**Hand-over after the visit to the interiors retailer**

They fit out dining rooms with classical, pale grey panelling and want a free-standing glazed display cabinet on a two-drawer base to match. Tableware goes on show above, linen and cutlery below. They will take 200 a year. Works cost should stay under €900.

**Room**
- At most 1,200 mm wide, 1,750 mm high to clear the picture rails, and 550 mm out from the wall.
- Skirting boards are up to 25 mm thick. Floors run out by up to 10 mm across the cabinet.
- Heated rooms, 35 to 65 % humidity. No socket nearby, yet they want the backs of the pieces seen.

**Delivery**
- Two people, narrow stairs: nothing they carry over 60 kg or 1,200 mm long.

**Use**
- Each shelf takes three 260 mm plates side by side and 10 kg, and sags less than 1/200 of its span. One level must take a 300 mm jug.
- Shelves must come out for washing without moving the cabinet.
- Doors open at least 100 degrees, stay shut by themselves and need no more than 30 N to open.
- Each drawer holds 15 kg, opens at least 350 mm and needs no more than 40 N.

**Safety**
- There are children in these homes. Glass must break safely, and the cabinet must not come down when a child pulls on it.
- Before it is made safe, it must already stand with both doors open and one full drawer out.
- EN 14749 applies.

**Our side**
We are a small furniture works with saws, lathe, presses, moulder, CNC router, edge bander, veneering and a spray shop. Timber, board, glass, castings, turned parts, sheet metal, upholstery and fittings can all be bought in.

## Design

**What the brief comes down to**

Three things set the sizes: plates, stairs and children. Three 260 mm plates need 780 mm of shelf. A full drawer weighs about 20 kg (15 kg of contents, 5 kg of drawer), so 196 N hangs out in front. The cabinet will be pulled on, so tipping is a load case of its own.

**1. Two cases, not one**

One carcass would be about 1,500 mm tall and weigh about 75 kg even without doors, shelves and drawers, which breaks both carrying limits. I split it above the drawers. The upper case holds about 0.035 m³ of plywood (23 kg), 0.021 m³ of solid wood (12 kg) and a 7 kg mirror, so about 42 kg without doors and shelves. The base is lighter once its drawers are out.

A rebate 8 mm deep in the waist moulding locates the upper case with 1.5 mm of play. Four M6 x 50 bolts go down through its 18 mm floor and 26 mm of waist into tee nuts. The waist reaches 35 mm further in than the nosing below it, which leaves the nuts free underneath.

**2. Depths from plates and slides**

The upper case is 908 wide and 372 deep. Behind its frame are 350 mm: 20.5 for back, mirror and beads, a 300 mm shelf, and the rest for clearance and door stops. The base is 455 deep, because a 400 mm slide has to fit between front frame and back.

**3. Panels that stay still**

Solid boards 433 mm deep would move about 1 % between dry and damp seasons, some 4 mm, and open the mitres. Case panels are therefore 18 mm plywood and backs 6 mm. Dowels 8 x 30 go 12 mm into a face, which leaves a third of the board.

**4. Paint pays for the mouldings**

The cabinet is lacquered pale grey, so no grain shows. That lets the cost aim choose pine for mouldings and pilaster shafts, and keeps beech for frames, doors and drawer fronts, where dowels, hinges and screws pull. The moulder runs each profile in long lengths. The waist is built as two courses, 38 and 34 mm, instead of one heavy section.

**5. Getting an 866 mm shelf through a 656 mm opening**

The shelves are 866 x 300 x 8 toughened glass on four padded pins, 856 mm apart across the case. With 10 kg at mid-span, the load bends the glass 1.4 mm and its own weight 0.5 mm. At 6 mm thick the sum would be 4.2 mm, right at the limit.

With a fixed centre post each half opening is 318 mm wide, and the door stops fill the corners that a steeply tilted shelf would need. Taking the back off would mean moving the cabinet. So the post comes out: two M4 studs and thumb nuts hold it to the stops. Tilted 42 degrees, a shelf measures 649 mm across and passes. Hung doors narrow the way to about 608 mm. At 48 degrees a shelf measures 585 mm and still passes, but the lower one must then wait in its lowest holes while the upper one goes by. Pin holes at 32 mm pitch give five heights.

**6. Doors beside a projecting pilaster**

Each door is 312 x 808 x 22 with a 3 mm gap all round. The pilaster's foot stands 42 mm proud. If it reached the opening's edge, the door would stop at about 97 degrees. I set it 12 mm back, and the door reaches 114.

Eight small panes a door would mean sixteen to cut and bed. One 4 mm toughened pane lies behind a grille instead. The grille is routed from a single MDF sheet: its bars are 12 mm wide, and in solid wood those across the grain would be weak. The pane has 1.5 mm of room all round, and its corners are clipped 2 mm to clear the rebate's 3 mm radius.

Two 8 x 2 magnets hold each door against the stops.

**7. Drawers on balls**

Wooden runners at a friction of 0.3 would need 0.3 x 196 = 59 N, over the limit. I buy full-extension soft-closing slides, 400 mm, rated 35 kg. They screw to upright plywood bearers flush with the 796 mm opening, and the box is 770 wide to leave 13 mm a side. Each front is held by four 4 mm screws in 7 mm holes, so its 2 mm gap can be set after hanging.

**8. Floor, skirting and wall**

Four M8 levellers stand close behind the plinth's front and back boards, so that they are far apart from front to back. A hexagon key reaches them from above through 8 mm holes, with the lower drawer out. They can lower the cabinet by 3 mm and raise it by 12 mm.

With one full drawer and both doors out, about 40 N·m tips the cabinet over the front feet, and about 220 N·m holds it back. Shut, a pull at 1.4 m lifts the rear feet at about 105 x 9.81 x 0.23 / 1.4 = 170 N. A child can do that, so two steel brackets tie the top to the wall. They slide back 32 mm over a skirting board, and their upright slots take the levellers' range.

**9. Backs on show without a lamp**

A 4 mm safety-backed mirror stands on the upper case's floor, between the back and four 10 mm beads. The beads also keep the shelves off it.

**How the pieces are made**

- Plywood panels and drawer boxes: cut, grooved and drilled on the router; edge holes in a jig. Grooves are 0.2 mm wide of the board.
- Mouldings: moulder, then mitred. Only the waist's seat and the stepped ends of the front architrave and cornice are routed.
- Frames, door members, drawer fronts: sawn and routed, with dowel holes in a jig. Inside corners of the door members keep the cutter's radius; those of the drawer fronts are cut sharp by hand.
- Pilaster shafts: sawn, then fluted with a ball cutter, so the flutes end round.
- Capitals, pilaster feet and fascia: sawn, then routed on three sides.
- Plinth boards, blocks, beads and strips: sawn from planed stock.
- Bought: glass, mirror, knobs, hinges, slides, levellers, brackets, magnets, fasteners.

**Order of assembly**

1. Glue the plinth round its corner blocks; fit nuts, levellers and base moulding.
2. Screw down the bottom and set in the bearers. Add the top with nosing and waist, then sides, front frame, short pilasters and back.
3. Dowel the upper case; add frame, stops, pilasters, mouldings, dust panel and beads.
4. Glue up doors and drawers. Lacquer the cases, doors and drawer fronts, then fit glass and hardware, and screw the upper back on behind the mirror.
5. On site: bolt the cases together, fit brackets, pins, shelves and post, and hang the doors on their loose pins.
6. Level, fix to the wall, slide in the drawers.

**Check against the brief**

| Target | Verdict |
|---|---|
| Width 1,200 | Met: 1,070 |
| 550 from the wall | Met: 490, or 515 with a 25 mm skirting |
| Height 1,750 | Met: 1,558 over the brackets, 1,570 when raised by 12 mm |
| Carried pieces 60 kg, 1,200 mm | Length met: 1,070. Mass to be weighed; estimate 42 kg |
| Skirting 25, floor 10 | Met: 32 and 15 |
| Humidity | To be tested |
| Backs seen without power | Met by the mirror |
| Three plates; 300 mm jug | Met: 866 x 300 shelf; 354 mm above the upper shelf in its middle holes |
| Shelf 10 kg, 1/200 | Met: 1.9 mm against 4.3 |
| Shelves out in place | Met without door stays, with the post removed and the lower shelf in its lowest holes; to be checked again with the stays |
| Doors 100 degrees | Met: 114 up to the foot; the stays must leave at least 100 |
| Doors stay shut, 30 N | To be tested; estimate 24 N |
| Drawers 15 kg, 350 mm | Met: 35 kg slides, 400 mm |
| Drawers 40 N | To be tested; depends on the slides' closing springs |
| Glass breaks safely | Met: toughened panes and shelves, backed mirror |
| Stands with doors and one drawer out | Met by calculation |
| Child's pull; EN 14749 | Missed: a child's pull can bring an open glazed door down. To be tested once the door stays are worked out and on, fixed to the wall with plugs that suit it |
| €900 | Not costed; served by pine, the MDF grille, single panes and bought fittings |
| 200 a year | Not shown; hours per cabinet at the machines, bench and spray shop must be worked out, for the cost as well |

**Weak spots**

- No stay limits the doors. A 150 N pull at the knob of a door already at its stop presses on the pilaster's foot with 150 x 290 / 41 = about 1,060 N. That dents the foot and bends the lower hinge. A child can pull that hard and bring a glazed door down, so before release each door needs a stay that takes this pull and stops the door at 100 degrees or more, but short of the foot. It must still let the shelves out. Still to be worked out are a place for it clear of a tilted shelf, its load at that distance from the hinge, and screws that hold this load in 22 mm beech. The model still lacks these stays.
- Unfastened, with both doors open and both full drawers out, about 310 N on a drawer front tips the cabinet. The wall brackets are not optional.
- The stiles hide 108 mm of the interior at each side.

design.py (build123d, millimetres) builds the pieces and their assembly, and ends with product, the parts list, where each made piece names the folder of its shop programs. Its other words: bodies: what moves as one, the first standing still; joins: how the copies of a body hold; joints: a tree, each at 0 in the pose drawn; after: joints that move first; holds_by: the pair that keeps a setting, or hand, or load; stops: copies that meet at the end of a range; order: each copy with the way it comes from, and how far; show: about six seconds of the product at work; carries: the load of its use; yearly: how many are made in a year; spec: the ratings, loads, sizes and flows of such a product; turn: leaves its place by turning. Part 1 of 2:

FILE: design.py
"""Glazed display cabinet on a two-drawer base. The back lies on y = 0; heights of a case count from its own underside."""
from collections import namedtuple
from math import asin, atan2, cos, degrees, hypot, radians, sin

from build123d import *


# Stock and joints
PANEL_T, BACK_T, FRAME_T = 18, 6, 22  # plywood panels and backs, beech frames
FIT = 0.2  # play of a panel in its groove
BACK_LAP, HOUSING = 12, 6  # width of a back's rebate, depth of a groove
DOWEL_D, DOWEL_L, LONG_DOWEL_L = 8, 30, 40
DOWEL_FACE, DOWEL_EDGE, DOWEL_END = 12, 20, 21  # hole depths in a face, in an edge, in a frame's corner
DOWEL_IN = 50  # first dowel or screw from a panel's corner
SCREW = {"case": (4, 40), "back": (3, 20), "hinge": (4, 25), "front": (4, 30), "slide": (4, 16),
         "strike": (3, 16), "nut": (3.5, 20), "small nut": (3, 16)}  # wood screws
FLAT_HEAD = {"front": (12, 2), "slide": (8, 1.6)}  # these have flat heads, the others are countersunk
TeeNut = namedtuple("TeeNut", "m pitch length flange t barrel circle hole sink screw")  # screw-on tee nuts for the feet and the bolts
FOOT_NUT, BOLT_NUT = TeeNut(8, 1.25, 12, 30, 1.8, 10, 21, 4, 6.6, "nut"), TeeNut(6, 1, 10, 25, 1.5, 8, 17.5, 3.5, 5.4, "small nut")

# Plinth
WIDTH, DEPTH, PLINTH_H, PLINTH_T, PLINTH_BEVEL, FLOOR_GAP = 1070, 490, 85, 22, 1.5, 3
BLOCK_W, BLOCK_D, BLOCK_H = 200, 48, 65  # corner blocks
FOOT_D, FOOT_H, FOOT_STUD = 40, 13, 100  # levelling foot M8 x 100, with a socket for a 4 mm hexagon key in its top
FOOT_X, FOOT_YS = 355, (PLINTH_T + BLOCK_D / 2 - DEPTH, -PLINTH_T - BLOCK_D / 2)  # close behind the plinth, under the drawer opening
KEY_HOLE = 8  # a capped hole straight over each foot, for the key
BLOCK_OFF = WIDTH / 2 - PLINTH_T - BLOCK_W / 2 - FOOT_X  # from a foot to the middle of its block
MOULD_Z = FLOOR_GAP + PLINTH_H

# Mouldings, run in long lengths on the moulder. From below: (projection, height), with a radius where an arc leads to the point
BASE_MOULD = [(34, 0), (34, 4), (28, 10, -6), (26, 10), (26, 12), (13, 24, 15), (13, 30), (10, 33, -3)]
NOSING = [(9, 0), (9, 4), (13, 7, -5), (17, 7), (17, 12), (14, 15, -3), (1, 24, 18), (1, 31), (-2, 34, -3), (-12, 38, 24)]
WAIST = [(-12, 0), (-12, 2), (-29, 12, 26), (-29, 18), (-32, 21, -3), (-39, 27, 9), (-39, 32), (-41, 34, -2)]  # glued on the nosing
CAP = [(2, 0), (2, 3), (8, 9, 8), (8, 12), (12, 12), (12, 18)]  # the architrave's cap, which also runs along the sides
FASCIA = [(3, 0), (3, 2), (13, 6, 16), (13, 26)]  # the band under the cap, across the front only
CORNICE = [(5, 0), (5, 3), (12, 10, -7), (15, 10), (15, 13), (22, 20, -7), (26, 20), (26, 26), (44, 46, 30), (52, 46),
           (52, 51), (58, 57, -6), (64, 63, 6), (64, 65), (70, 65), (70, 74)]
CAPITAL = [(0.5, 0), (0.5, 6, -3), (0, 6), (0, 24), (3, 27, -3), (3, 29), (6, 32, -3), (6, 34), (3, 37, -3), (0, 37), (0, 50),
           (0.5, 50), (0.5, 55, -2.5), (0, 55), (0, 96), (2, 96), (2, 100)]
PEDESTAL = [(12, 0), (12, 18), (8, 22, -4), (4, 22), (4, 29), (7, 32, -3), (7, 35), (4, 38, -3), (2, 38), (2, 44), (4, 44),
            (4, 50), (1, 53, -3)]
BASE_MOULD_IN, NOSING_IN, WAIST_IN = 50, 65, 100  # how far these reach in under the cases
SEAT, SEAT_PLAY, SEAT_R = 8, 1.5, 3  # rebate in the waist for the upper case

# Cases: width, depth, height, underside above the floor, middles of the two level panels
Case = namedtuple("Case", "w d h z levels")
BASE_H, OPENING_H = 302, 814
BASE = Case(1000, 455, BASE_H, MOULD_Z + BASE_MOULD[-1][1], (PANEL_T / 2, BASE_H - PANEL_T / 2))
NOSING_Z, NOSING_H = BASE.z + BASE.h, NOSING[-1][1]
WAIST_Z, WAIST_H = NOSING_Z + NOSING_H, WAIST[-1][1]
UPPER = Case(908, 372, 1003, WAIST_Z + WAIST_H - SEAT, (PANEL_T / 2, OPENING_H + 1.5 * PANEL_T))
BASE_SCREWS = [(s * x, y) for s in (1, -1) for x, y in ((468, -130), (468, -330), (250, -419))]  # into the mouldings
BOLT_X, BOLT_YS, BOLT_L, BOLT_HOLE = 420, (-90, -260), 50, 7  # M6 bolts between the cases
# Slotted brackets on top tie the cabinet to the wall; plugs and screws are chosen for the wall
BRACKET_L, BRACKET_H, BRACKET_W, BRACKET_T = 80, 50, 25, 3
BRACKET_X, BRACKET_IN, BRACKET_BOLT_L = 400, 35, 25  # its M6 bolt, from the middle and from the back
BRACKET_REACH, WALL_SLOT = 32, (25, 40)  # it slides back over a skirting board; the wall screw's slot takes the feet's range

# Base front and drawers
DRAWER_OPENING, DRAWER_GAP, RAIL_H = 796, 2, 18
RAIL_ZS = (RAIL_H / 2, BASE.h / 2, BASE.h - RAIL_H / 2)
DRAWER_ZS = [(a + b) / 2 for a, b in zip(RAIL_ZS, RAIL_ZS[1:])]
FRONT_W, FRONT_H = DRAWER_OPENING - 2 * DRAWER_GAP, RAIL_ZS[1] - RAIL_ZS[0] - RAIL_H - 2 * DRAWER_GAP
BORDER_W, FIELD_T = 24, 15
BORDER = [(BORDER_W, 0), (BORDER_W, FRAME_T - 2), (BORDER_W - 2, FRAME_T, -2), (19, FRAME_T), (19, 20.5), (16, 20.5),
          (10, 18.5, -10), (8, 18.5), (8, 17.5), (0, FIELD_T, 16)]  # from the edge in to the sunk field
SLIDE_L, SLIDE_DEEP, SLIDE_T, SLIDE_BALL, TRAVEL = 400, 12.7, 1.2, 3.5, 400  # three-rail ball-bearing slide 45 x 400
SLIDE_H, SLIDE_MH, SLIDE_DH = 45, 37.4, 29.8  # heights of its cabinet, middle and drawer rail
SLIDE_CX, SLIDE_DX, SLIDE_HOLE = (37, 197, 357), (35, 200, 365), 4.5  # its holes
SLIDE_ROOM = 13  # a slide takes up to 0.5 more room than it is thick, but never less
BOX_W, BOX_H, BOX_T = DRAWER_OPENING - 2 * SLIDE_ROOM, 90, PANEL_T
TONGUE, BOTTOM_UP = 8, 10  # corner tongue; drawer bottom above the box's edge
FRONT_SCREWS = [(x, y) for x in (-330, 330) for y in (-15, 20)]
FRONT_HOLE = 7  # wide holes in the box let the front be set to an even gap
SHORT_X, SHORT_W, SHORT_H, SHORT_T, SHORT_FLUTES = 438, 60, 284, 11, 4  # short pilasters
SHORT_FLUTE_IN, SHORT_BAND, EDGE_R = 28, 12, 2

# Upper front
PILASTER_X, PILASTER_W, PILASTER_T, SHAFT_H, FLUTES, FLUTE_IN = 390, 76, 30, 692, 5, 20
FLUTE_D, FLUTE_DEEP, FLUTE_PITCH, QUIRK_D, QUIRK_DEEP = 8, 3, 11, 4, 1.5
FRIEZE_W, FRIEZE_H = 2 * PILASTER_X + PILASTER_W, 50
SHAFT_Z = SEAT + PEDESTAL[-1][1]
FASCIA_Z = SHAFT_Z + SHAFT_H + CAPITAL[-1][1]
CAP_Z = FASCIA_Z + FASCIA[-1][1]
CAP_W, CAP_OUT = FRIEZE_W + 2 * FASCIA[-1][0], PILASTER_T + FASCIA[-1][0]
FRIEZE_Z = CAP_Z + CAP[-1][1]
CORNICE_Z = FRIEZE_Z + FRIEZE_H
CORNICE_SCREW_UP, CORNICE_SCREW_XS, CORNICE_SCREW_YS = 29, (355, 405), (-80, -280)
POST_W, TOP_RAIL_H, TOP_RAIL_DOWELS = 20, 64, (16, 48)
POST_PLAY, POST_STUD_UP = 0.5, 21  # two studs and thumb nuts hold the post to the door stops, so that it comes out for the shelves
POST_STUD_D, POST_STUD_IN, POST_STUD_OUT = 4, 18, 32  # hanger bolt M4 x 50
TOP_RAIL_Z = PANEL_T + OPENING_H
SHELF_ZS, SHELF_T = (229, 464), 8  # the holes that the pins are in
SHELF_L, SHELF_D, SHELF_TILT = 866, 300, 42  # tilted so far, a shelf passes between the stiles
PIN_YS, PIN_D, PIN_PITCH, PIN_ROW = (-61, -285), 5, 32, 5  # 32 mm system holes
PIN_IN, PIN_W, PIN_OUT, PIN_LEDGE, PAD_D, PAD_T = 8, 12, 14, 4.5, 10, 1  # shelf support 12 x 14, and its pad for the glass
GLASS_T, GLASS_PLAY = 4, 1.5  # panes and mirror
MIRROR_BEAD, MIRROR_ROOM = 10, GLASS_T + 0.5  # beads all round hold the mirror against the back, and keep the shelves off it

# Doors, from the lower corner at the post
DOOR_W, DOOR_GAP, LOCK_STILE, HINGE_STILE, BOTTOM_RAIL = 312, 3, 52, 47, 56
DOOR_X, DOOR_H = POST_W / 2 + DOOR_GAP, OPENING_H - 2 * DOOR_GAP
OPENING_W = 2 * (DOOR_X + DOOR_W + DOOR_GAP)
QUIRK_IN, QUIRK_R = 7.5, 3  # the groove behind the edge bead; it turns its corners in an arc
BEAD_IN, BEAD_LAP, BEAD_PROUD, BEAD_R, GRILLE_T = 5, 6, 5, 4, 12  # the bead inside the opening, and over the door's face
BAR_W, BAR_YS = 12, (229, 398, 567)
BAR_X = (LOCK_STILE + DOOR_W - HINGE_STILE) / 2
WAVE_PEAK, WAVE_DIP, WAVE_SHOULDER, WAVE_FLAT = 761, 719, 751, 20  # lower edge of the top rail
LIGHT_R, LIGHT_FOOT_R, GRILLE_R, CUSP = 3, 10, 13, 4  # the lights' corners keep a cutter's radius
REBATE_W, REBATE_DEEP, REBATE_R = 9, FRAME_T - GRILLE_T + BEAD_PROUD, 3  # for the pane
REBATE_X, REBATE_Y = DOOR_W - LOCK_STILE - HINGE_STILE + 2 * REBATE_W, WAVE_PEAK - BOTTOM_RAIL + 2 * REBATE_W
REBATE_AT = (BAR_X, (WAVE_PEAK + BOTTOM_RAIL) / 2)
PANE_CLIP = 2  # the pane's corners are clipped before it is toughened, to clear the rebate's round ones
STRIP_T = REBATE_DEEP - GLASS_T
LONG_NAILS, SHORT_NAILS, NAIL_L, NAIL_PILOT = (-280, 0, 280), (-60, 60), 25, 1.1  # pins along the glazing strips
DOOR_DOWEL_YS = (12, 29, DOOR_H - 29, DOOR_H - 12)
HINGE_IN, HINGE_L, HINGE_W, HINGE_T, HINGE_K, HINGE_PIN, HINGE_TIP = 100, 80, 50, 1.5, 7, 4, 2  # loose-pin butt hinge 80 x 50
HINGE_YS = (HINGE_IN, DOOR_H - HINGE_IN)
HINGE_HOLES = ((12.4, -30), (16.4, 0), (12.4, 30))  # from its pin and along it
RECESS = (HINGE_K - DOOR_GAP) / 2  # depth to which each leaf is let in
HINGE_X, HINGE_Y = (OPENING_W - DOOR_GAP) / 2, -UPPER.d - HINGE_K / 2
STOP_L, STOP_H, STOP_D, STOP_SCREW_X, MAGNET_UP = 130, 28, 20, 18, 19  # door stops
MAGNET_D, MAGNET_T, STRIKE_D, STRIKE_T = 8, 2, 12, 2
MAGNET_X, STRIKE_YS = DOOR_X + LOCK_STILE / 2, (MAGNET_UP - DOOR_GAP, DOOR_H - MAGNET_UP + DOOR_GAP)

# A door swings until its face meets the corner of the pilaster's foot
TO_FOOT = (PILASTER_X - PILASTER_W / 2 - PEDESTAL[0][0] - HINGE_X, PILASTER_T + PEDESTAL[0][0] - HINGE_K / 2)
SWING = round(90 + degrees(atan2(*TO_FOOT) + asin(HINGE_K / 2 / hypot(*TO_FOOT))), 1)

# Cast rosette knobs: diameter, height of the rim, stem, crown's diameter and rise, width and number of the rays
Knob = namedtuple("Knob", "d h stem crown rise ray_d rays")
DRAWER_KNOB, DOOR_KNOB, PETALS = Knob(52, 26, 16, 26, 4, 3, 24), Knob(30, 24, 12, 18, 3, 2, 16), 8
DRAWER_KNOB_X, DOOR_KNOB_AT = 254, (23, BAR_YS[1])
RIM_T, RIM_R, STEM_L, KNOB_TAP = 6, 3, 10, 14  # M4 from behind
WASHER_T, LOCK_T = 1, 0.9  # a wide washer and a spring washer under each knob's screw

UP, DOWN, RIGHT, LEFT, REAR, FORE = (0, 0, 1), (0, 0, -1), (1, 0, 0), (-1, 0, 0), (0, 1, 0), (0, -1, 0)


# Features that many pieces share. A hole's way points out of its mouth.
def at(x, y, z, way=UP):
    return Plane((x, y, z), z_dir=way).location


def block(x0, x1, y0, y1, z0, z1, mode=Mode.ADD):
    with Locations(((x0 + x1) / 2, (y0 + y1) / 2, (z0 + z1) / 2)):
        Box(abs(x1 - x0), abs(y1 - y0), abs(z1 - z0), mode=mode)


def holes(points, way, d, depth):
    with Locations(*[at(*p, way) for p in points]):
        Cylinder(d / 2, depth, align=(Align.CENTER, Align.CENTER, Align.MAX), mode=Mode.SUBTRACT)


def pilots(points, way, screw, through):
    d, length = SCREW[screw]
    holes(points, way, 0.7 * d, round(length - through + 1))


def countersinks(points, way, screw, depth):
    d = SCREW[screw][0]
    with Locations(*[at(*p, way) for p in points]):
        CounterSinkHole(d / 2 + 0.25, d, depth, counter_sink_angle=90)


def nut_screws(nut):
    return [Vector(nut.circle / 2, 0).rotate(Axis.Z, a) for a in (0, 120, 240)]


def nut_holes(points, nut, depth):
    """For a tee nut under each point."""
    holes(points, DOWN, nut.barrel + 0.5, depth)
    pilots([Vector(p) - q for p in points for q in nut_screws(nut)], DOWN, nut.screw, nut.t)


def groove(start, end, d):
    """What a ball cutter takes out on its way between two points."""
    way = Vector(end) - Vector(start)
    with BuildPart() as cut:
        with BuildSketch():
            SlotCenterToCenter(way.length, d)
            split(bisect_by=Plane.XZ)
        revolve(axis=Axis.X)
    return Plane((Vector(start) + Vector(end)) / 2, x_dir=way, z_dir=way.cross(Vector(UP))) * cut.part


def section(profile, back=0):
    points = [(-back, profile[0][1]), *profile, (-back, profile[-1][1])]
    with BuildSketch() as face:
        with BuildLine():
            for a, b in zip(points, points[1:] + points[:1]):
                if len(b) == 3:
                    RadiusArc(a[:2], b[:2], b[2])
                elif a[:2] != b:
                    Line(a[:2], b)
        make_face()
    return face.sketch


def front_run(profile, width, back=0):
    """A moulding across a front of this width, mitred at both ends."""
    with BuildPart() as run:
        with BuildSketch(Plane((0, 0, 0), x_dir=FORE, z_dir=LEFT)):
            add(section(profile, back))
        extrude(amount=width + 100, both=True)
        for s in (1, -1):
            split(bisect_by=Plane((s * width / 2, 0, 0), z_dir=(-s, -1, 0)))
    return run.part


def side_run(profile, depth, back=0):
    """A moulding along a right side of this depth, mitred in front."""
    with BuildPart() as run:
        with BuildSketch(Plane.XZ):
            add(section(profile, back))
        extrude(amount=depth + 100)
        split(bisect_by=Plane((0, -depth, 0), z_dir=(1, 1, 0)))
    return run.part


def returned(profile, width, depth):
    """A block with a moulding across its front and back along both ends."""
    with BuildPart() as moulded:
        block(-width / 2 + depth, width / 2 - depth, 0, -depth, profile[0][1], profile[-1][1])
        add(Pos(width / 2, 0, 0) * side_run(profile, depth, depth))
        mirror(about=Plane.YZ)
        add(Pos(0, -depth, 0) * front_run(profile, width, depth))
    return moulded.part


def left(piece):
    return mirror(piece, Plane.YZ)


def spread(length):
    return DOWEL_IN, length / 2, length - DOWEL_IN


def inner(case):
    """Half the width, and the depth, between a case's sides and behind its frame."""
    return case.w / 2 - PANEL_T, case.d - FRAME_T


def back_screws(case):
    return ([(s * (inner(case)[0] + BACK_LAP / 2), 0, z) for s in (1, -1) for z in spread(case.h)]
            + [(s * case.w / 6, 0, z) for s in (1, -1) for z in case.levels])


# Plinth
PLINTH = [(-PLINTH_BEVEL, 0), (0, PLINTH_BEVEL), (0, PLINTH_H - PLINTH_BEVEL), (-PLINTH_BEVEL, PLINTH_H)]


def make_plinth_front():
    return front_run(PLINTH, WIDTH, PLINTH_T)


def make_plinth_side():
    return side_run(PLINTH, DEPTH, PLINTH_T)


def make_plinth_back():
    with BuildPart() as rail:
        Box(WIDTH - 2 * PLINTH_T, PLINTH_T, PLINTH_H, align=(Align.CENTER, Align.MAX, Align.MIN))
    return rail.part


def make_base_mould_back():
    with BuildPart() as rail:
        Box(BASE.w - 2 * BASE_MOULD_IN, PLINTH_T, BASE.z - MOULD_Z, align=(Align.CENTER, Align.MAX, Align.MIN))
    return rail.part


def make_corner_block():
    with BuildPart() as corner:
        with Locations((BLOCK_OFF, 0, 0)):
            Box(BLOCK_W, BLOCK_D, BLOCK_H, align=(Align.CENTER, Align.CENTER, Align.MIN))
        nut_holes([(0, 0, 0)], FOOT_NUT, BLOCK_H)
    return corner.part


def make_base_mould_front():
    with BuildPart() as mould:
        add(front_run(BASE_MOULD, BASE.w, BASE_MOULD_IN))
        pilots([(x, y + BASE.d, BASE.z - MOULD_Z) for x, y in BASE_SCREWS[2::3]], UP, "case", PANEL_T)
        holes([(s * FOOT_X, FOOT_YS[0] + BASE.d, 0) for s in (1, -1)], DOWN, FOOT_NUT.barrel + 0.5, BASE.z - MOULD_Z)
    return mould.part


def make_base_mould_side():
    with BuildPart() as mould:
        add(side_run(BASE_MOULD, BASE.d, BASE_MOULD_IN))
        pilots([(x - BASE.w / 2, y, BASE.z - MOULD_Z) for x, y in BASE_SCREWS[:2]], UP, "case", PANEL_T)
    return mould.part


# Cases
def case_side(case):
    depth = inner(case)[1]
    with BuildPart() as side:
        block(0, PANEL_T, 0, -depth, 0, case.h)
        block(0, BACK_LAP, 0, -BACK_T, 0, case.h, Mode.SUBTRACT)
        holes([(0, -y, z) for y in spread(depth) for z in case.levels], LEFT, DOWEL_D, DOWEL_FACE)
        holes([(PANEL_T / 2, -depth, z) for z in spread(case.h)], FORE, DOWEL_D, DOWEL_EDGE)
        pilots([(BACK_LAP / 2, -BACK_T, z) for z in spread(case.h)], REAR, "back", BACK_T)
    return side.part


def case_panel(case):
    half, depth = inner(case)
    with BuildPart() as panel:
        block(-half, half, -BACK_T, -depth, -PANEL_T / 2, PANEL_T / 2)
        for s in (1, -1):
            holes([(s * half, -y, 0) for y in spread(depth)], (s, 0, 0), DOWEL_D, DOWEL_EDGE)
        pilots([(s * case.w / 6, -BACK_T, 0) for s in (1, -1)], REAR, "back", BACK_T)
    return panel.part


def case_back(case):
    with BuildPart() as back:
        Box(2 * (inner(case)[0] + BACK_LAP - FIT), BACK_T, case.h, align=(Align.CENTER, Align.MAX, Align.MIN))
        countersinks(back_screws(case), REAR, "back", BACK_T)
    return back.part


def make_base_side():
    return case_side(BASE)


def make_base_top():
    with BuildPart() as panel:
        add(case_panel(BASE))
        with Locations(*[(s * (DRAWER_OPENING + PANEL_T) / 2, 0, PANEL_T / 2) for s in (1, -1)]):
            Box(PANEL_T + FIT, 2 * BASE.d, 2 * HOUSING, mode=Mode.SUBTRACT)
        countersinks([(x, y, PANEL_T / 2) for x, y in BASE_SCREWS], UP, "case", PANEL_T)
    return panel.part


def make_base_panel():  # the bottom
    with BuildPart() as panel:
        add(make_base_top())
        holes([(s * FOOT_X, FOOT_YS[1], PANEL_T / 2) for s in (1, -1)], UP, KEY_HOLE, PANEL_T)
    return panel.part


def make_base_back():
    return case_back(BASE)


def make_slide_bearer():
    depth, edge = inner(BASE)[1], PANEL_T - HOUSING
    with BuildPart() as bearer:
        block(0, PANEL_T, -BACK_T, -depth, edge, BASE.h - edge)
        pilots([(0, y - depth, z) for y in SLIDE_CX for z in DRAWER_ZS], LEFT, "slide", SLIDE_T)
    return bearer.part


def make_nosing_front():
    with BuildPart() as nosing:
        add(front_run(NOSING, BASE.w, NOSING_IN))
        pilots([(x, y + BASE.d, 0) for x, y in BASE_SCREWS[2::3]], DOWN, "case", PANEL_T)
    return nosing.part


def make_nosing_side():
    with BuildPart() as nosing:
        add(side_run(NOSING, BASE.d, NOSING_IN))
        pilots([(x - BASE.w / 2, y, 0) for x, y in BASE_SCREWS[:2]], DOWN, "case", PANEL_T)
    return nosing.part


def make_nosing_back():
    with BuildPart() as rail:
        Box(BASE.w - 2 * NOSING_IN, FRAME_T, NOSING_H, align=(Align.CENTER, Align.MAX, Align.MIN))
    return rail.part


def make_waist_front():
    with BuildPart() as waist:
        add(front_run(WAIST, BASE.w, WAIST_IN))
        block(-BASE.w, BASE.w, BASE.d - UPPER.d - SEAT_PLAY, WAIST_IN, WAIST_H - SEAT, WAIST_H, Mode.SUBTRACT)
    return waist.part

def make_waist_side():
    with BuildPart() as waist:
        add(side_run(WAIST, BASE.d, WAIST_IN))
        with BuildSketch(Plane((-BASE.w / 2, 0, WAIST_H))):
            RectangleRounded(UPPER.w + 2 * SEAT_PLAY, 2 * (UPPER.d + SEAT_PLAY), SEAT_R)
        extrude(amount=-SEAT, mode=Mode.SUBTRACT)
        nut_holes([(BOLT_X - BASE.w / 2, y, 0) for y in BOLT_YS], BOLT_NUT, WAIST_H)
    return waist.part

def make_waist_back():
    with BuildPart() as rail:
        Box(BASE.w - 2 * WAIST_IN, FRAME_T, WAIST_H - SEAT, align=(Align.CENTER, Align.MAX, Align.MIN))
    return rail.part


def make_upper_side():
    rows = [z + PIN_PITCH * (k - PIN_ROW // 2) for z in SHELF_ZS for k in range(PIN_ROW)]
    with BuildPart() as side:
        add(case_side(UPPER))
        holes([(0, y, z) for y in PIN_YS for z in rows], LEFT, PIN_D, PIN_IN + 2)
        countersinks([(0, y, CORNICE_Z + CORNICE_SCREW_UP) for y in CORNICE_SCREW_YS], LEFT, "case", PANEL_T)
        pilots([(PANEL_T / 2, -y, UPPER.h) for y in spread(inner(UPPER)[1])], UP, "case", PANEL_T)
    return side.part


def make_ceiling():
    with BuildPart() as panel:
        add(case_panel(UPPER))
        pilots([(s * STOP_SCREW_X, STOP_D / 2 - inner(UPPER)[1], PANEL_T / 2) for s in (1, -1)], UP, "case", STOP_H)
    return panel.part


def make_upper_floor():
    with BuildPart() as panel:
        add(make_ceiling())
        holes([(s * BOLT_X, y, PANEL_T / 2) for s in (1, -1) for y in BOLT_YS], UP, BOLT_HOLE, PANEL_T)
    return panel.part


def make_upper_back():
    return case_back(UPPER)


def make_dust_panel():
    with BuildPart() as panel:
        Box(UPPER.w, UPPER.d, PANEL_T, align=(Align.CENTER, Align.MAX, Align.MIN))
        countersinks([(s * (UPPER.w - PANEL_T) / 2, -y, PANEL_T) for s in (1, -1) for y in spread(inner(UPPER)[1])], UP, "case", PANEL_T)
        nut_holes([(s * BRACKET_X, -BRACKET_IN, 0) for s in (1, -1)], BOLT_NUT, PANEL_T)
    return panel.part


def make_mirror_bead():
    with BuildPart() as bead:
        Box(2 * inner(UPPER)[0], MIRROR_BEAD, MIRROR_BEAD, align=(Align.CENTER, Align.MAX, Align.MIN))
    return bead.part


def make_mirror_side_bead():
    with BuildPart() as bead:
        Box(MIRROR_BEAD, MIRROR_BEAD, OPENING_H - 2 * MIRROR_BEAD, align=(Align.CENTER, Align.MAX, Align.MIN))
    return bead.part


# Front frames, pilasters and doors lie on their backs: y runs up the cabinet, z out of its face.
def stile(case, opening, rail_dowels):
    width = (case.w - opening) / 2
    with BuildPart() as wood:
        block(0, width, 0, case.h, 0, FRAME_T)
        holes([(width - PANEL_T / 2, y, 0) for y in spread(case.h)], DOWN, DOWEL_D, DOWEL_FACE)
        holes([(0, y, FRAME_T / 2) for y in rail_dowels], LEFT, DOWEL_D, DOWEL_END)
    return wood.part


def rail(length, height, dowels):
    with BuildPart() as wood:
        block(-length / 2, length / 2, 0, height, 0, FRAME_T)
        for s in (1, -1):
            holes([(s * length / 2, y, FRAME_T / 2) for y in dowels], (s, 0, 0), DOWEL_D, DOWEL_END)
    return wood.part


def hinge_recesses(x, y, s):
    """Recesses and pilot holes in an edge at x that faces to side s, for a door that begins at y."""
    with Locations(*[(x, y + h, FRAME_T / 2) for h in HINGE_YS]):
        Box(2 * RECESS, HINGE_L + FIT, FRAME_T, mode=Mode.SUBTRACT)
    points = [(x - s * RECESS, y + h + along, FRAME_T + HINGE_K / 2 - out) for h in HINGE_YS for out, along in HINGE_HOLES]
    pilots(points, (s, 0, 0), "hinge", HINGE_T)


def make_base_stile():
    return stile(BASE, DRAWER_OPENING, RAIL_ZS)


def make_base_rail():
    return rail(DRAWER_OPENING, RAIL_H, [RAIL_H / 2])


def make_base_bottom_rail():  # the drawer's front covers its holes
    with BuildPart() as wood:
        add(make_base_rail())
        holes([(s * FOOT_X, RAIL_H, -inner(BASE)[1] - FOOT_YS[0]) for s in (1, -1)], REAR, KEY_HOLE, RAIL_H)
    return wood.part


def make_upper_stile():
    with BuildPart() as wood:
        add(stile(UPPER, OPENING_W, [PANEL_T / 2] + [TOP_RAIL_Z + y for y in TOP_RAIL_DOWELS]))
        hinge_recesses(0, PANEL_T + DOOR_GAP, -1)
        countersinks([(x - OPENING_W / 2, CORNICE_Z + CORNICE_SCREW_UP, 0) for x in CORNICE_SCREW_XS], DOWN, "case", FRAME_T)
    return wood.part


def make_top_rail():
    return rail(OPENING_W, TOP_RAIL_H, TOP_RAIL_DOWELS)


def make_bottom_rail():
    return rail(OPENING_W, PANEL_T, [PANEL_T / 2])


def make_post():
    with BuildPart() as wood:
        block(-POST_W / 2, POST_W / 2, POST_PLAY, OPENING_H - POST_PLAY, 0, FRAME_T)
        holes([(0, y, 0) for y in (POST_STUD_UP, OPENING_H - POST_STUD_UP)], DOWN, 0.7 * POST_STUD_D, POST_STUD_IN + 1)
    return wood.part


def make_door_stop():
    with BuildPart() as stop:
        Box(STOP_L, STOP_D, STOP_H, align=(Align.CENTER, Align.MIN, Align.MIN))
        holes([(s * MAGNET_X, 0, MAGNET_UP) for s in (1, -1)], FORE, MAGNET_D + 0.1, MAGNET_T)
        holes([(0, 0, POST_STUD_UP)], FORE, POST_STUD_D + 0.5, STOP_D)
        countersinks([(s * STOP_SCREW_X, STOP_D / 2, STOP_H) for s in (1, -1)], UP, "case", STOP_H)
    return stop.part


def flute_paths(count, height, thick, inset):
    xs, z = [(k - (count - 1) / 2) * FLUTE_PITCH for k in range(count)], thick + FLUTE_D / 2 - FLUTE_DEEP
    return [((x, inset, z), (x, height - inset, z)) for x in xs]


SHAFT_FLUTING = flute_paths(FLUTES, SHAFT_H, PILASTER_T, FLUTE_IN)
SHORT_FLUTING = flute_paths(SHORT_FLUTES, SHORT_H, SHORT_T, SHORT_FLUTE_IN)
SHORT_BANDS = [[(s * (SHORT_W / 2 + QUIRK_D), y, SHORT_T + QUIRK_D / 2 - QUIRK_DEEP) for s in (-1, 1)]
               for y in (SHORT_BAND, SHORT_H - SHORT_BAND)]


def pilaster(width, height, thick, fluting):
    with BuildPart() as wood:
        block(-width / 2, width / 2, 0, height, 0, thick)
        add([groove(*path, FLUTE_D) for path in fluting], mode=Mode.SUBTRACT)
    return wood.part


def make_pilaster_shaft():
    return pilaster(PILASTER_W, SHAFT_H, PILASTER_T, SHAFT_FLUTING)


def make_short_pilaster():
    with BuildPart() as wood:
        add(pilaster(SHORT_W, SHORT_H, SHORT_T, SHORT_FLUTING))
        fillet(faces().sort_by(Axis.Z)[-1].outer_wire().edges(), EDGE_R)
        add([groove(*path, QUIRK_D) for path in SHORT_BANDS], mode=Mode.SUBTRACT)
    return wood.part


def make_capital():
    return returned(CAPITAL, PILASTER_W, PILASTER_T)


def make_pedestal():
    return returned(PEDESTAL, PILASTER_W, PILASTER_T)


def breakfront(profile, width, out):
    """A moulding across the upper case, whose middle steps forward over this width."""
    with BuildPart() as mould:
        add(front_run(profile, UPPER.w))
        add(returned(profile, width, out))
        for s in (1, -1):
            split(bisect_by=Plane((s * UPPER.w / 2, 0, 0), z_dir=(-s, -1, 0)))
    return mould.part


def make_fascia():
    return returned(FASCIA, FRIEZE_W, PILASTER_T)


def make_architrave_front():
    return breakfront(CAP, CAP_W, CAP_OUT)


def make_architrave_side():
    return side_run(CAP, UPPER.d)


def make_frieze():
    with BuildPart() as board:
        Box(FRIEZE_W, PILASTER_T, FRIEZE_H, align=(Align.CENTER, Align.MAX, Align.MIN))
    return board.part


def make_cornice_front():
    with BuildPart() as mould:
        add(breakfront(CORNICE, FRIEZE_W, PILASTER_T))
        pilots([(s * x, 0, CORNICE_SCREW_UP) for s in (1, -1) for x in CORNICE_SCREW_XS], REAR, "case", FRAME_T)
    return mould.part


def make_cornice_side():
    with BuildPart() as mould:
        add(side_run(CORNICE, UPPER.d))
        pilots([(0, y, CORNICE_SCREW_UP) for y in CORNICE_SCREW_YS], LEFT, "case", PANEL_T)
    return mould.part


# Doors, drawn for the right one
def door_opening(grow=0):
    """The opening between stiles and rails, made larger all round by grow."""
    with BuildSketch() as opening:
        with BuildLine():
            for s, x, y in ((-1, LOCK_STILE, WAVE_PEAK), (1, DOOR_W - HINGE_STILE, WAVE_SHOULDER)):
                crest, foot = x - s * WAVE_FLAT, BOTTOM_RAIL - grow
                slope = 2 * degrees(atan2(y - WAVE_DIP, abs(crest - BAR_X)))
                middle = Vector(BAR_X + crest, WAVE_DIP + y) / 2 + Vector(0, grow).rotate(Axis.Z, s * slope)
                rise = TangentArc((BAR_X, WAVE_DIP + grow), middle, tangent=(s, 0))
                TangentArc(middle, (crest, y + grow), tangent=rise % 1)
                Polyline((crest, y + grow), (x + s * grow, y + grow), (x + s * grow, foot), (BAR_X, foot))
        make_face()
    return opening.sketch


def wave():
    """The top rail's lower edge."""
    return Wire(door_opening().edges().filter_by(lambda e: min(v.Y for v in e.vertices()) > BOTTOM_RAIL + 1))


def door_outline():
    return Pos(DOOR_W / 2, DOOR_H / 2, FRAME_T) * Wire.make_rect(DOOR_W, DOOR_H)


def quirk_path():
    with BuildSketch(Plane((DOOR_W / 2, DOOR_H / 2, FRAME_T + QUIRK_D / 2 - QUIRK_DEEP))) as path:
        RectangleRounded(DOOR_W - 2 * QUIRK_IN, DOOR_H - 2 * QUIRK_IN, QUIRK_R)
    return path.sketch.wire()


def door_member(x0, x1, y0, y1):
    """The stile or rail that fills this part of the door's frame."""
    path = quirk_path()
    with BuildPart() as door:
        block(0, DOOR_W, 0, DOOR_H, 0, FRAME_T)
        fillet(edges().group_by(Axis.Z)[-1], EDGE_R)
        with BuildSketch(Plane(path @ 0, z_dir=path % 0)):
            Circle(QUIRK_D / 2)
        sweep(path=path, mode=Mode.SUBTRACT)
        extrude(door_opening(), FRAME_T, dir=UP, mode=Mode.SUBTRACT)
        with BuildSketch():
            with Locations(REBATE_AT):
                RectangleRounded(REBATE_X, REBATE_Y, REBATE_R)
        extrude(amount=REBATE_DEEP, mode=Mode.SUBTRACT)
        for x in (LOCK_STILE, DOOR_W - HINGE_STILE):
            holes([(x + DOWEL_END, y, FRAME_T / 2) for y in DOOR_DOWEL_YS], RIGHT, DOWEL_D, 2 * DOWEL_END)
        with Locations(REBATE_AT):
            for s in (1, -1):
                holes([(s * REBATE_X / 2, y, STRIP_T / 2) for y in LONG_NAILS], (-s, 0, 0), NAIL_PILOT, NAIL_L / 2)
                holes([(x, s * REBATE_Y / 2, STRIP_T / 2) for x in SHORT_NAILS], (0, -s, 0), NAIL_PILOT, NAIL_L / 2)
        block(x0, x1, y0, y1, 0, FRAME_T, Mode.INTERSECT)
    return door.part


def make_lock_stile():
    with BuildPart() as wood:
        add(door_member(0, LOCK_STILE, 0, DOOR_H))
        holes([(*DOOR_KNOB_AT, FRAME_T)], UP, 4.5, FRAME_T)
        holes([(LOCK_STILE / 2, y, 0) for y in STRIKE_YS], DOWN, STRIKE_D + FIT, STRIKE_T)
        pilots([(LOCK_STILE / 2, y, STRIKE_T) for y in STRIKE_YS], DOWN, "strike", STRIKE_T)
    return wood.part


def make_hinge_stile():
    with BuildPart() as wood:
        add(door_member(DOOR_W - HINGE_STILE, DOOR_W, 0, DOOR_H))
        hinge_recesses(DOOR_W, 0, 1)
    return wood.part


def make_door_top_rail():
    return door_member(LOCK_STILE, DOOR_W - HINGE_STILE, DOOR_H / 2, DOOR_H)


def make_door_bottom_rail():
    return door_member(LOCK_STILE, DOOR_W - HINGE_STILE, 0, DOOR_H / 2)


def make_grille():
    foot = BOTTOM_RAIL - BEAD_LAP
    with BuildPart() as grille:
        with BuildSketch(Plane.XY.offset(FRAME_T)):
            add(door_opening(BEAD_LAP))
            Polygon((BAR_X - BAR_W, foot), (BAR_X + BAR_W, foot), (BAR_X, foot + CUSP), align=None, mode=Mode.SUBTRACT)
            fillet(vertices().sort_by_distance((DOOR_W, DOOR_H, 0))[0], BEAD_R + 1)
            fillet(vertices().filter_by_position(Axis.Y, foot, foot + CUSP) + vertices().group_by(Axis.Y)[-1].sort_by(Axis.X)[:1], GRILLE_R)
        extrude(amount=BEAD_PROUD)
        extrude(Pos(0, 0, FRAME_T) * door_opening(-FIT), GRILLE_T - BEAD_PROUD, dir=DOWN)
        with BuildSketch():
            add(door_opening(-BEAD_IN))
            with Locations((BAR_X, DOOR_H / 2)):
                Rectangle(BAR_W, DOOR_H, mode=Mode.SUBTRACT)
            with Locations(*[(BAR_X, y) for y in BAR_YS]):
                Rectangle(DOOR_W, BAR_W, mode=Mode.SUBTRACT)
            ends = vertices().filter_by(lambda v: min(abs(abs(v.X - BAR_X) - d) for d in (BAR_W / 2, BAR_X - LOCK_STILE - BEAD_IN)) < 0.01)
            rounder = ends.group_by(Axis.Y)[0] + ends.sort_by(Axis.Y)[-1:]
            fillet(rounder, LIGHT_FOOT_R)
            fillet([v for v in vertices() if any(v.distance_to(end) < 0.01 for end in ends)], LIGHT_R)
        extrude(amount=FRAME_T + BEAD_PROUD, dir=UP, mode=Mode.SUBTRACT)
        fillet(edges().group_by(Axis.Z)[-1], BEAD_R)
    return grille.part


def strip(length, nails):
    with BuildPart() as wood:
        Box(length, REBATE_W, STRIP_T, align=(Align.CENTER, Align.MAX, Align.MIN))
        holes([(x, -REBATE_W, STRIP_T / 2) for x in nails], FORE, NAIL_PILOT, REBATE_W)
    return wood.part


def make_long_strip():
    return strip(REBATE_Y - 2 * REBATE_R, LONG_NAILS)


def make_short_strip():
    return strip(REBATE_X - 2 * REBATE_W, SHORT_NAILS)


# Drawers: each board lies with its inner face up, the front with its show face up.
def make_drawer_front():
    w, h = FRONT_W - 2 * BORDER_W, FRONT_H - 2 * BORDER_W
    with BuildPart() as front:
        Box(w, h, FIELD_T, align=(Align.CENTER, Align.CENTER, Align.MIN))
        for turn, across, along in ((0, h, w), (90, w, h), (180, h, w), (270, w, h)):
            add(Rot(0, 0, turn) * Pos(0, -across / 2, 0) * front_run(BORDER, along))
        holes([(s * DRAWER_KNOB_X, 0, FIELD_T) for s in (1, -1)], UP, 4.5, FIELD_T)
        pilots([(x, y, 0) for x, y in FRONT_SCREWS], DOWN, "front", BOX_T)
    return front.part


def box_wall(length):
    with BuildPart() as wall:
        Box(length, BOX_H, BOX_T, align=(Align.CENTER, Align.CENTER, Align.MIN))
        with Locations((0, BOTTOM_UP + BACK_T / 2 - BOX_H / 2, BOX_T)):
            Box(length, BACK_T + FIT, 2 * HOUSING, mode=Mode.SUBTRACT)
    return wall.part


def make_drawer_side():
    with BuildPart() as wall:
        add(box_wall(SLIDE_L))
        with Locations(*[(s * (SLIDE_L / 2 - BOX_T + TONGUE / 2), 0, BOX_T) for s in (1, -1)]):
            Box(TONGUE + FIT, BOX_H, 2 * (TONGUE + FIT), mode=Mode.SUBTRACT)
        pilots([(x - SLIDE_L / 2, 0, 0) for x in SLIDE_DX], DOWN, "slide", SLIDE_T)
    return wall.part


def make_drawer_back():
    half = BOX_W / 2 - BOX_T + TONGUE
    with BuildPart() as wall:
        add(box_wall(2 * half))
        with Locations((half, 0, 0), (-half, 0, 0)):
            Box(2 * TONGUE, BOX_H, 2 * (BOX_T - TONGUE), mode=Mode.SUBTRACT)
    return wall.part


def make_drawer_head():
    with BuildPart() as wall:
        add(make_drawer_back())
        holes([(s * DRAWER_KNOB_X, 0, BOX_T) for s in (1, -1)] + [(x, y, BOX_T) for x, y in FRONT_SCREWS], UP, FRONT_HOLE, BOX_T)
    return wall.part


def make_drawer_bottom():
    lost = 2 * (BOX_T - HOUSING + FIT)
    with BuildPart() as bottom:
        Box(BOX_W - lost, SLIDE_L - lost, BACK_T, align=(Align.CENTER, Align.CENTER, Align.MIN))
    return bottom.part


# Bought parts
def turned(profile):
    with BuildPart() as part:
        with BuildSketch(Plane.XZ):
            add(section(profile))
        revolve(axis=Axis.Z)
    return part.part


def crossed(profile, d):
    with BuildPart() as screw:
        add(turned(profile))
        with Locations((0, 0, profile[-1][1])):
            Box(d, d / 5, d * 0.7, mode=Mode.SUBTRACT)
            Box(d / 5, d, d * 0.7, mode=Mode.SUBTRACT)
    return screw.part


def make_wood_screw(use):
    d, length = SCREW[use]
    return crossed([(0.04 * d, -length), (d / 2, 1.2 * d - length), (d / 2, -d / 2), (d, 0)], d)


def make_flat_screw(use):
    (d, length), (head, high) = SCREW[use], FLAT_HEAD[use]
    return crossed([(0.04 * d, -length), (d / 2, 1.2 * d - length), (d / 2, 0), (head / 2, 0), (head / 2, high - 1), (head / 2 - 1, high)], d)

def make_post_stud():
    r = POST_STUD_D / 2
    return turned([(0.5, -POST_STUD_IN), (r, 2 - POST_STUD_IN), (r, POST_STUD_OUT - 0.4), (r - 0.4, POST_STUD_OUT)])


def make_thumb_nut():  # DIN 466, M4, without its knurl
    with BuildPart() as nut:
        add(turned([(4, 0), (4, 5.2), (8, 5.2), (8, 9.2)]))
        Hole(POST_STUD_D / 2)
    return nut.part

def make_knob(k):
    r, under, top = k.d / 2, k.h - RIM_T, k.h + k.rise
    cove = min(under - STEM_L, r - k.stem / 2 - 1)
    with BuildPart() as casting:
        add(turned([(k.stem / 2, 0), (k.stem / 2, under - cove), (k.stem / 2 + cove, under, cove), (r - 0.5, under), (r, under + 0.5),
                    (r, k.h - RIM_R), (r - RIM_R, k.h, -RIM_R), (k.crown / 2, k.h), (k.crown / 2 - 1, k.h + k.rise / 2), (k.ray_d, top)]))
        with PolarLocations(0, k.rays, 90 / k.rays):
            add(groove((k.crown / 2 + k.ray_d / 2, 0, k.h + k.ray_d / 5), (r + k.ray_d, 0, k.h - k.ray_d / 4), k.ray_d), mode=Mode.SUBTRACT)
        with PolarLocations(0, PETALS, 90 / PETALS):
            add(groove((1.3 * k.ray_d, 0, top + 0.1), (k.crown / 2 - k.ray_d / 2 - 0.5, 0, k.h + 0.7 * k.rise), k.ray_d), mode=Mode.SUBTRACT)
        with Locations((0, 0, top)):
            Sphere(k.ray_d / 2, mode=Mode.SUBTRACT)  # the eye
        holes([(0, 0, 0)], DOWN, 4, KNOB_TAP)
    return casting.part


def make_knob_screw(length):
    return crossed([(1.55, -length), (2, 0.5 - length), (2, 0), (4, 0), (4, 1.4), (2.4, 3.1, -2)], 4)


def make_washer(d, bore, thick):
    with BuildPart() as ring:
        Cylinder(d / 2, thick, align=(Align.CENTER, Align.CENTER, Align.MIN))
        Hole(bore / 2)
    return ring.part


def make_dowel(length):  # without its glue flutes
    r = DOWEL_D / 2 - 0.03  # room for the glue
    return turned([(r - 1, -length / 2), (r, 1 - length / 2), (r, length / 2 - 1), (r - 1, length / 2)])


def make_nail():
    return turned([(0.1, -NAIL_L), (0.7, 2.2 - NAIL_L), (0.7, -1.5), (1.05, -0.7), (1.05, 0)])


def make_shelf_pin():
    with BuildPart() as support:
        block(-PIN_W / 2, PIN_W / 2, PIN_LEDGE - 2, PIN_LEDGE, 0, PIN_OUT)
        block(-PIN_W / 2, PIN_W / 2, PIN_LEDGE - PIN_OUT, PIN_LEDGE, 0, 2)
        fillet(edges().filter_by(Axis.Y).group_by(Axis.Z)[-1] + edges().filter_by(Axis.Z).group_by(Axis.Y)[0], PIN_W / 4)
        with BuildSketch(Plane.YZ):  # the rib under the ledge
            Polygon((PIN_LEDGE - 2, 2), (PIN_LEDGE - 2, 0.9 * PIN_OUT), (PIN_LEDGE - 0.9 * PIN_OUT, 2), align=None)
        extrude(amount=1, both=True)
        add(turned([(PIN_D / 2 - 0.5, -PIN_IN), (PIN_D / 2, 0.5 - PIN_IN), (PIN_D / 2, 0)]))
    return support.part


def make_disc(d, thick):
    return turned([(d / 2, 0), (d / 2, thick)])


def socket(z, across, depth):
    with BuildSketch(Plane.XY.offset(z)) as hexagon:
        RegularPolygon(across / 2, 6, major_radius=False)
    extrude(hexagon.sketch, -depth, mode=Mode.SUBTRACT)


def make_leveller_stud():
    with BuildPart() as stud:
        add(turned([(4, 3 - FOOT_H), (4, FOOT_STUD - 0.75), (3.25, FOOT_STUD)]))
        socket(FOOT_STUD, 4, 5)
    return stud.part


def make_leveller_base():
    r = FOOT_D / 2
    with BuildPart() as foot:
        add(Pos(0, 0, -FOOT_H) * turned([(r - 0.6, 0), (r, 0.6), (r, 3), (r - 2, 5, -2), (0.7 * r, 5), (7, 8), (7, FOOT_H)]))
        holes([(0, 0, 0)], UP, 8, FOOT_H - 3)
    return foot.part


def make_cap():
    return turned([(KEY_HOLE / 2 - 0.5, -6), (KEY_HOLE / 2 + 0.3, -4), (KEY_HOLE / 2 + 0.3, 0), (6, 0), (5.5, 0.8)])


def bolt_shank(length):
    return max(2, length - 30)


def make_bolt(length):
    shank = bolt_shank(length)
    with BuildPart() as bolt:
        add(turned([(2.4, -length), (3, 0.6 - length), (3, -shank), (2.65, -shank), (2.65, 0), (7.25, 0), (7.25, 1.1), (5.65, 2)]))
        socket(2, 4, 2.6)
    return bolt.part


def make_tee_nut(k):
    with BuildPart() as nut:
        add(turned([(k.barrel / 2, k.t - k.length), (k.barrel / 2, 0), (k.flange / 2, 0), (k.flange / 2, k.t)]))
        Hole(k.m / 2)
        with Locations(*[(p.X, p.Y, k.t) for p in nut_screws(k)]):
            CounterSinkHole(k.hole / 2, k.sink / 2, k.t, counter_sink_angle=90)
    return nut.part


def make_strike():
    with BuildPart() as disc:
        Cylinder(STRIKE_D / 2, STRIKE_T, align=(Align.CENTER, Align.CENTER, Align.MAX))
        countersinks([(0, 0, 0)], UP, "strike", STRIKE_T)
    return disc.part


def make_bracket():
    with BuildPart() as bracket:
        Box(BRACKET_W, BRACKET_L, BRACKET_H, align=(Align.CENTER, Align.MAX, Align.MIN))
        block(-BRACKET_W, BRACKET_W, -BRACKET_T, -BRACKET_L, BRACKET_T, BRACKET_H, Mode.SUBTRACT)
        bend = edges().filter_by(Axis.X).sort_by_distance((0, 0, 0))
        fillet(bend[0], 2 * BRACKET_T)
        fillet(bend[1], BRACKET_T)
        with BuildSketch():
            SlotCenterPoint((0, -BRACKET_IN - BRACKET_REACH / 2), (0, -BRACKET_IN), 6.6)
        extrude(amount=BRACKET_T, mode=Mode.SUBTRACT)
        with BuildSketch(Plane.XZ):
            SlotCenterPoint((0, sum(WALL_SLOT) / 2), (0, WALL_SLOT[1]), 5.5)
        extrude(amount=BRACKET_T, mode=Mode.SUBTRACT)
    return bracket.part


def make_glass(w, d, h):
    with BuildPart() as glass:
        Box(w, d, h, align=(Align.CENTER, Align.CENTER, Align.MIN))
    return glass.part


def make_pane():
    with BuildPart() as glass:
        add(make_glass(REBATE_X - 2 * GLASS_PLAY, REBATE_Y - 2 * GLASS_PLAY, GLASS_T))
        chamfer(edges().filter_by(Axis.Z), PANE_CLIP)
    return glass.part


def make_hinge_leaf(s):
    """The fixed leaf (s = -1) with three knuckles, or the moving one (s = 1) with two."""
    pitch, r = HINGE_L / 5, HINGE_K / 2
    with BuildPart() as leaf:
        block(s * (r + 0.2), s * HINGE_W / 2, -HINGE_L / 2, HINGE_L / 2, 0, HINGE_T)
        for k in (-1, 1) if s > 0 else (-2, 0, 2):
            wide = pitch - 0.15 * (abs(k) < 2)
            block(0, s * (r + 0.2), k * pitch - wide / 2, k * pitch + wide / 2, 0, HINGE_T)
            with Locations(at(0, k * pitch, r, REAR)):
                Cylinder(r, wide)
        with Locations(at(0, 0, r, REAR)):
            Hole(HINGE_PIN / 2 + 0.03)
        with Locations(*[(s * x, y, HINGE_T) for x, y in HINGE_HOLES]):
            CounterSinkHole(2.2, 3.7, counter_sink_angle=90)
    return leaf.part


def make_hinge_pin():
    r, end = HINGE_K / 2, 3 - HINGE_L
    return turned([(HINGE_PIN / 2 - 0.5, end), (HINGE_PIN / 2, end + 1), (HINGE_PIN / 2, 0), (r, 0), (r, HINGE_TIP - 1), (r - 1, HINGE_TIP, -1)])


def slide_rail(height, web, lip, turned, back, front):
    low = min(web, lip)
    with BuildPart() as rail:
        with BuildSketch(Plane.YZ.offset(back)):
            with Locations((0, low)):
                Rectangle(height, abs(lip - web), align=(Align.CENTER, Align.MIN))
            with Locations((0, low + (SLIDE_T if web < lip else -SLIDE_T))):
                Rectangle(height - 2 * SLIDE_T - 2 * turned, abs(lip - web), align=(Align.CENTER, Align.MIN), mode=Mode.SUBTRACT)
            with Locations((0, (web + lip) / 2)):
                Rectangle(height - 2 * SLIDE_T, abs(lip - web) - 2 * SLIDE_T, mode=Mode.SUBTRACT)  # the edges turn in over the balls
        extrude(amount=front - back)
        fillet(rail.edges().filter_by(Axis.X).group_by(Axis.Z)[0 if web < lip else -1], SLIDE_T)
    return rail.part


def make_cabinet_rail():
    with BuildPart() as rail:
        add(slide_rail(SLIDE_H, 0, SLIDE_DEEP - 1.8, 1.5, -SLIDE_L, 0))
        with Locations(*[Location((-SLIDE_L / 2, s * (SLIDE_H + SLIDE_MH - 2 * SLIDE_T) / 4, 7.6), (0, 90, 0)) for s in (-1, 1)]):
            Cylinder(SLIDE_BALL / 2 + 0.05, SLIDE_L + 1, mode=Mode.SUBTRACT)  # the balls' tracks
        with Locations((-SLIDE_L + SLIDE_T / 2, 0, 0)):
            Box(SLIDE_T, SLIDE_H / 3, SLIDE_DEEP - 3, align=(Align.CENTER, Align.CENTER, Align.MIN))  # the stop at the back
        with Locations(*[(-x, 0, SLIDE_T) for x in SLIDE_CX]):
            Hole(SLIDE_HOLE / 2)
        with BuildSketch():
            with Locations(*[(-x - 16, 0) for x in SLIDE_CX[:2]]):
                SlotOverall(10, SLIDE_HOLE, rotation=90)
        extrude(amount=SLIDE_T, mode=Mode.SUBTRACT)  # to set the height
        block(-8, -5, SLIDE_MH / 2 + 0.3, SLIDE_H / 2, 6, 9)  # the out-stop, which the outer balls meet
    return rail.part


def make_middle_rail():
    with BuildPart() as rail:
        add(slide_rail(SLIDE_MH, 3.4, SLIDE_DEEP - 1.4, 1.5, 3 - SLIDE_L, -1))
        with Locations(*[(-x, 0, 4) for x in SLIDE_CX]):
            Hole(5)  # lets the cabinet's screws through
        with Locations(*[Location((-0.74 * SLIDE_L, s * (SLIDE_H + SLIDE_MH - 2 * SLIDE_T) / 4, 7.6), (0, 90, 0)) for s in (-1, 1)]):
            Cylinder(SLIDE_BALL / 2, 0.44 * SLIDE_L)  # the outer rows of balls, drawn as bars
        with Locations(*[Location((-0.26 * SLIDE_L, s * (SLIDE_MH + SLIDE_DH - 2 * SLIDE_T) / 4, 7.6), (0, 90, 0)) for s in (-1, 1)]):
            Cylinder(SLIDE_BALL / 2, 0.44 * SLIDE_L)  # the inner rows
    return rail.part


def make_drawer_rail():
    with BuildPart() as rail:
        add(slide_rail(SLIDE_DH, SLIDE_DEEP, 5.2, 0, 3 - SLIDE_L, 0))
        with Locations(*[Location((-SLIDE_L / 2, s * (SLIDE_MH + SLIDE_DH - 2 * SLIDE_T) / 4, 7.6), (0, 90, 0)) for s in (-1, 1)]):
            Cylinder(SLIDE_BALL / 2 + 0.05, SLIDE_L + 1, mode=Mode.SUBTRACT)
        with Locations(*[(-x, 0, SLIDE_DEEP) for x in SLIDE_DX]):
            Hole(SLIDE_HOLE / 2)
        block(5 - SLIDE_L, 8 - SLIDE_L, SLIDE_DH / 2 - SLIDE_T, SLIDE_DH / 2, 6, 9)  # the catch, which closes the inner balls' track
    return rail.part


# Places. Copies come right before left, and lower before upper.
SIDES = ((1, "Right", 1), (-1, "Left", 2))
OVER = Rot(0, 180, 0)
BASE_HALF, BASE_IN = inner(BASE)
UPPER_HALF, UPPER_IN = inner(UPPER)


def face(x, y, z):
    return Location((x, y, z), (90, 0, 0))


def on_door(s, x=0, y=0, z=0):
    return face(s * (DOOR_X + x), -UPPER_IN - z, UPPER.z + PANEL_T + DOOR_GAP + y)


def on_base(s, x, y):
    """A board that is the same both ways up: the left one is the right one turned over."""
    return Pos(x, y, BASE.z) if s > 0 else Pos(-x, y, NOSING_Z) * OVER


def in_nuts(places, nut):
    """The screws of the tee nuts at these places."""
    return [p * Pos(q.X, q.Y, nut.t + SCREW[nut.screw][0] - nut.sink / 2) for p in places for q in nut_screws(nut)]


def case_dowels(case, side, panels, upright):
    half, depth = inner(case)
    off = (DOWEL_EDGE - DOWEL_FACE) / 2
    return [row for s, hand, n in SIDES for row in
            [(at(s * (half - off), -y, case.z + z, RIGHT), side.format(hand, n), panel) for panel, z in zip(panels, case.levels) for y in spread(depth)]
            + [(at(s * (half + PANEL_T / 2), off - depth, case.z + z, REAR), upright.format(hand, n), side.format(hand, n)) for z in spread(case.h)]]


# Each dowel: its place, the piece that is pushed onto it, and the piece that it is glued into first
DOWELS = (case_dowels(BASE, "Base side-{1}", ("Base panel-1", "Base top-1"), "Base stile-{1}")
          + case_dowels(UPPER, "{0} upper side-1", ("Upper floor-1", "Ceiling-1"), "{0} upper stile-1"))
BASE_RAILS = ["Base bottom rail-1", "Base rail-1", "Base rail-2"]
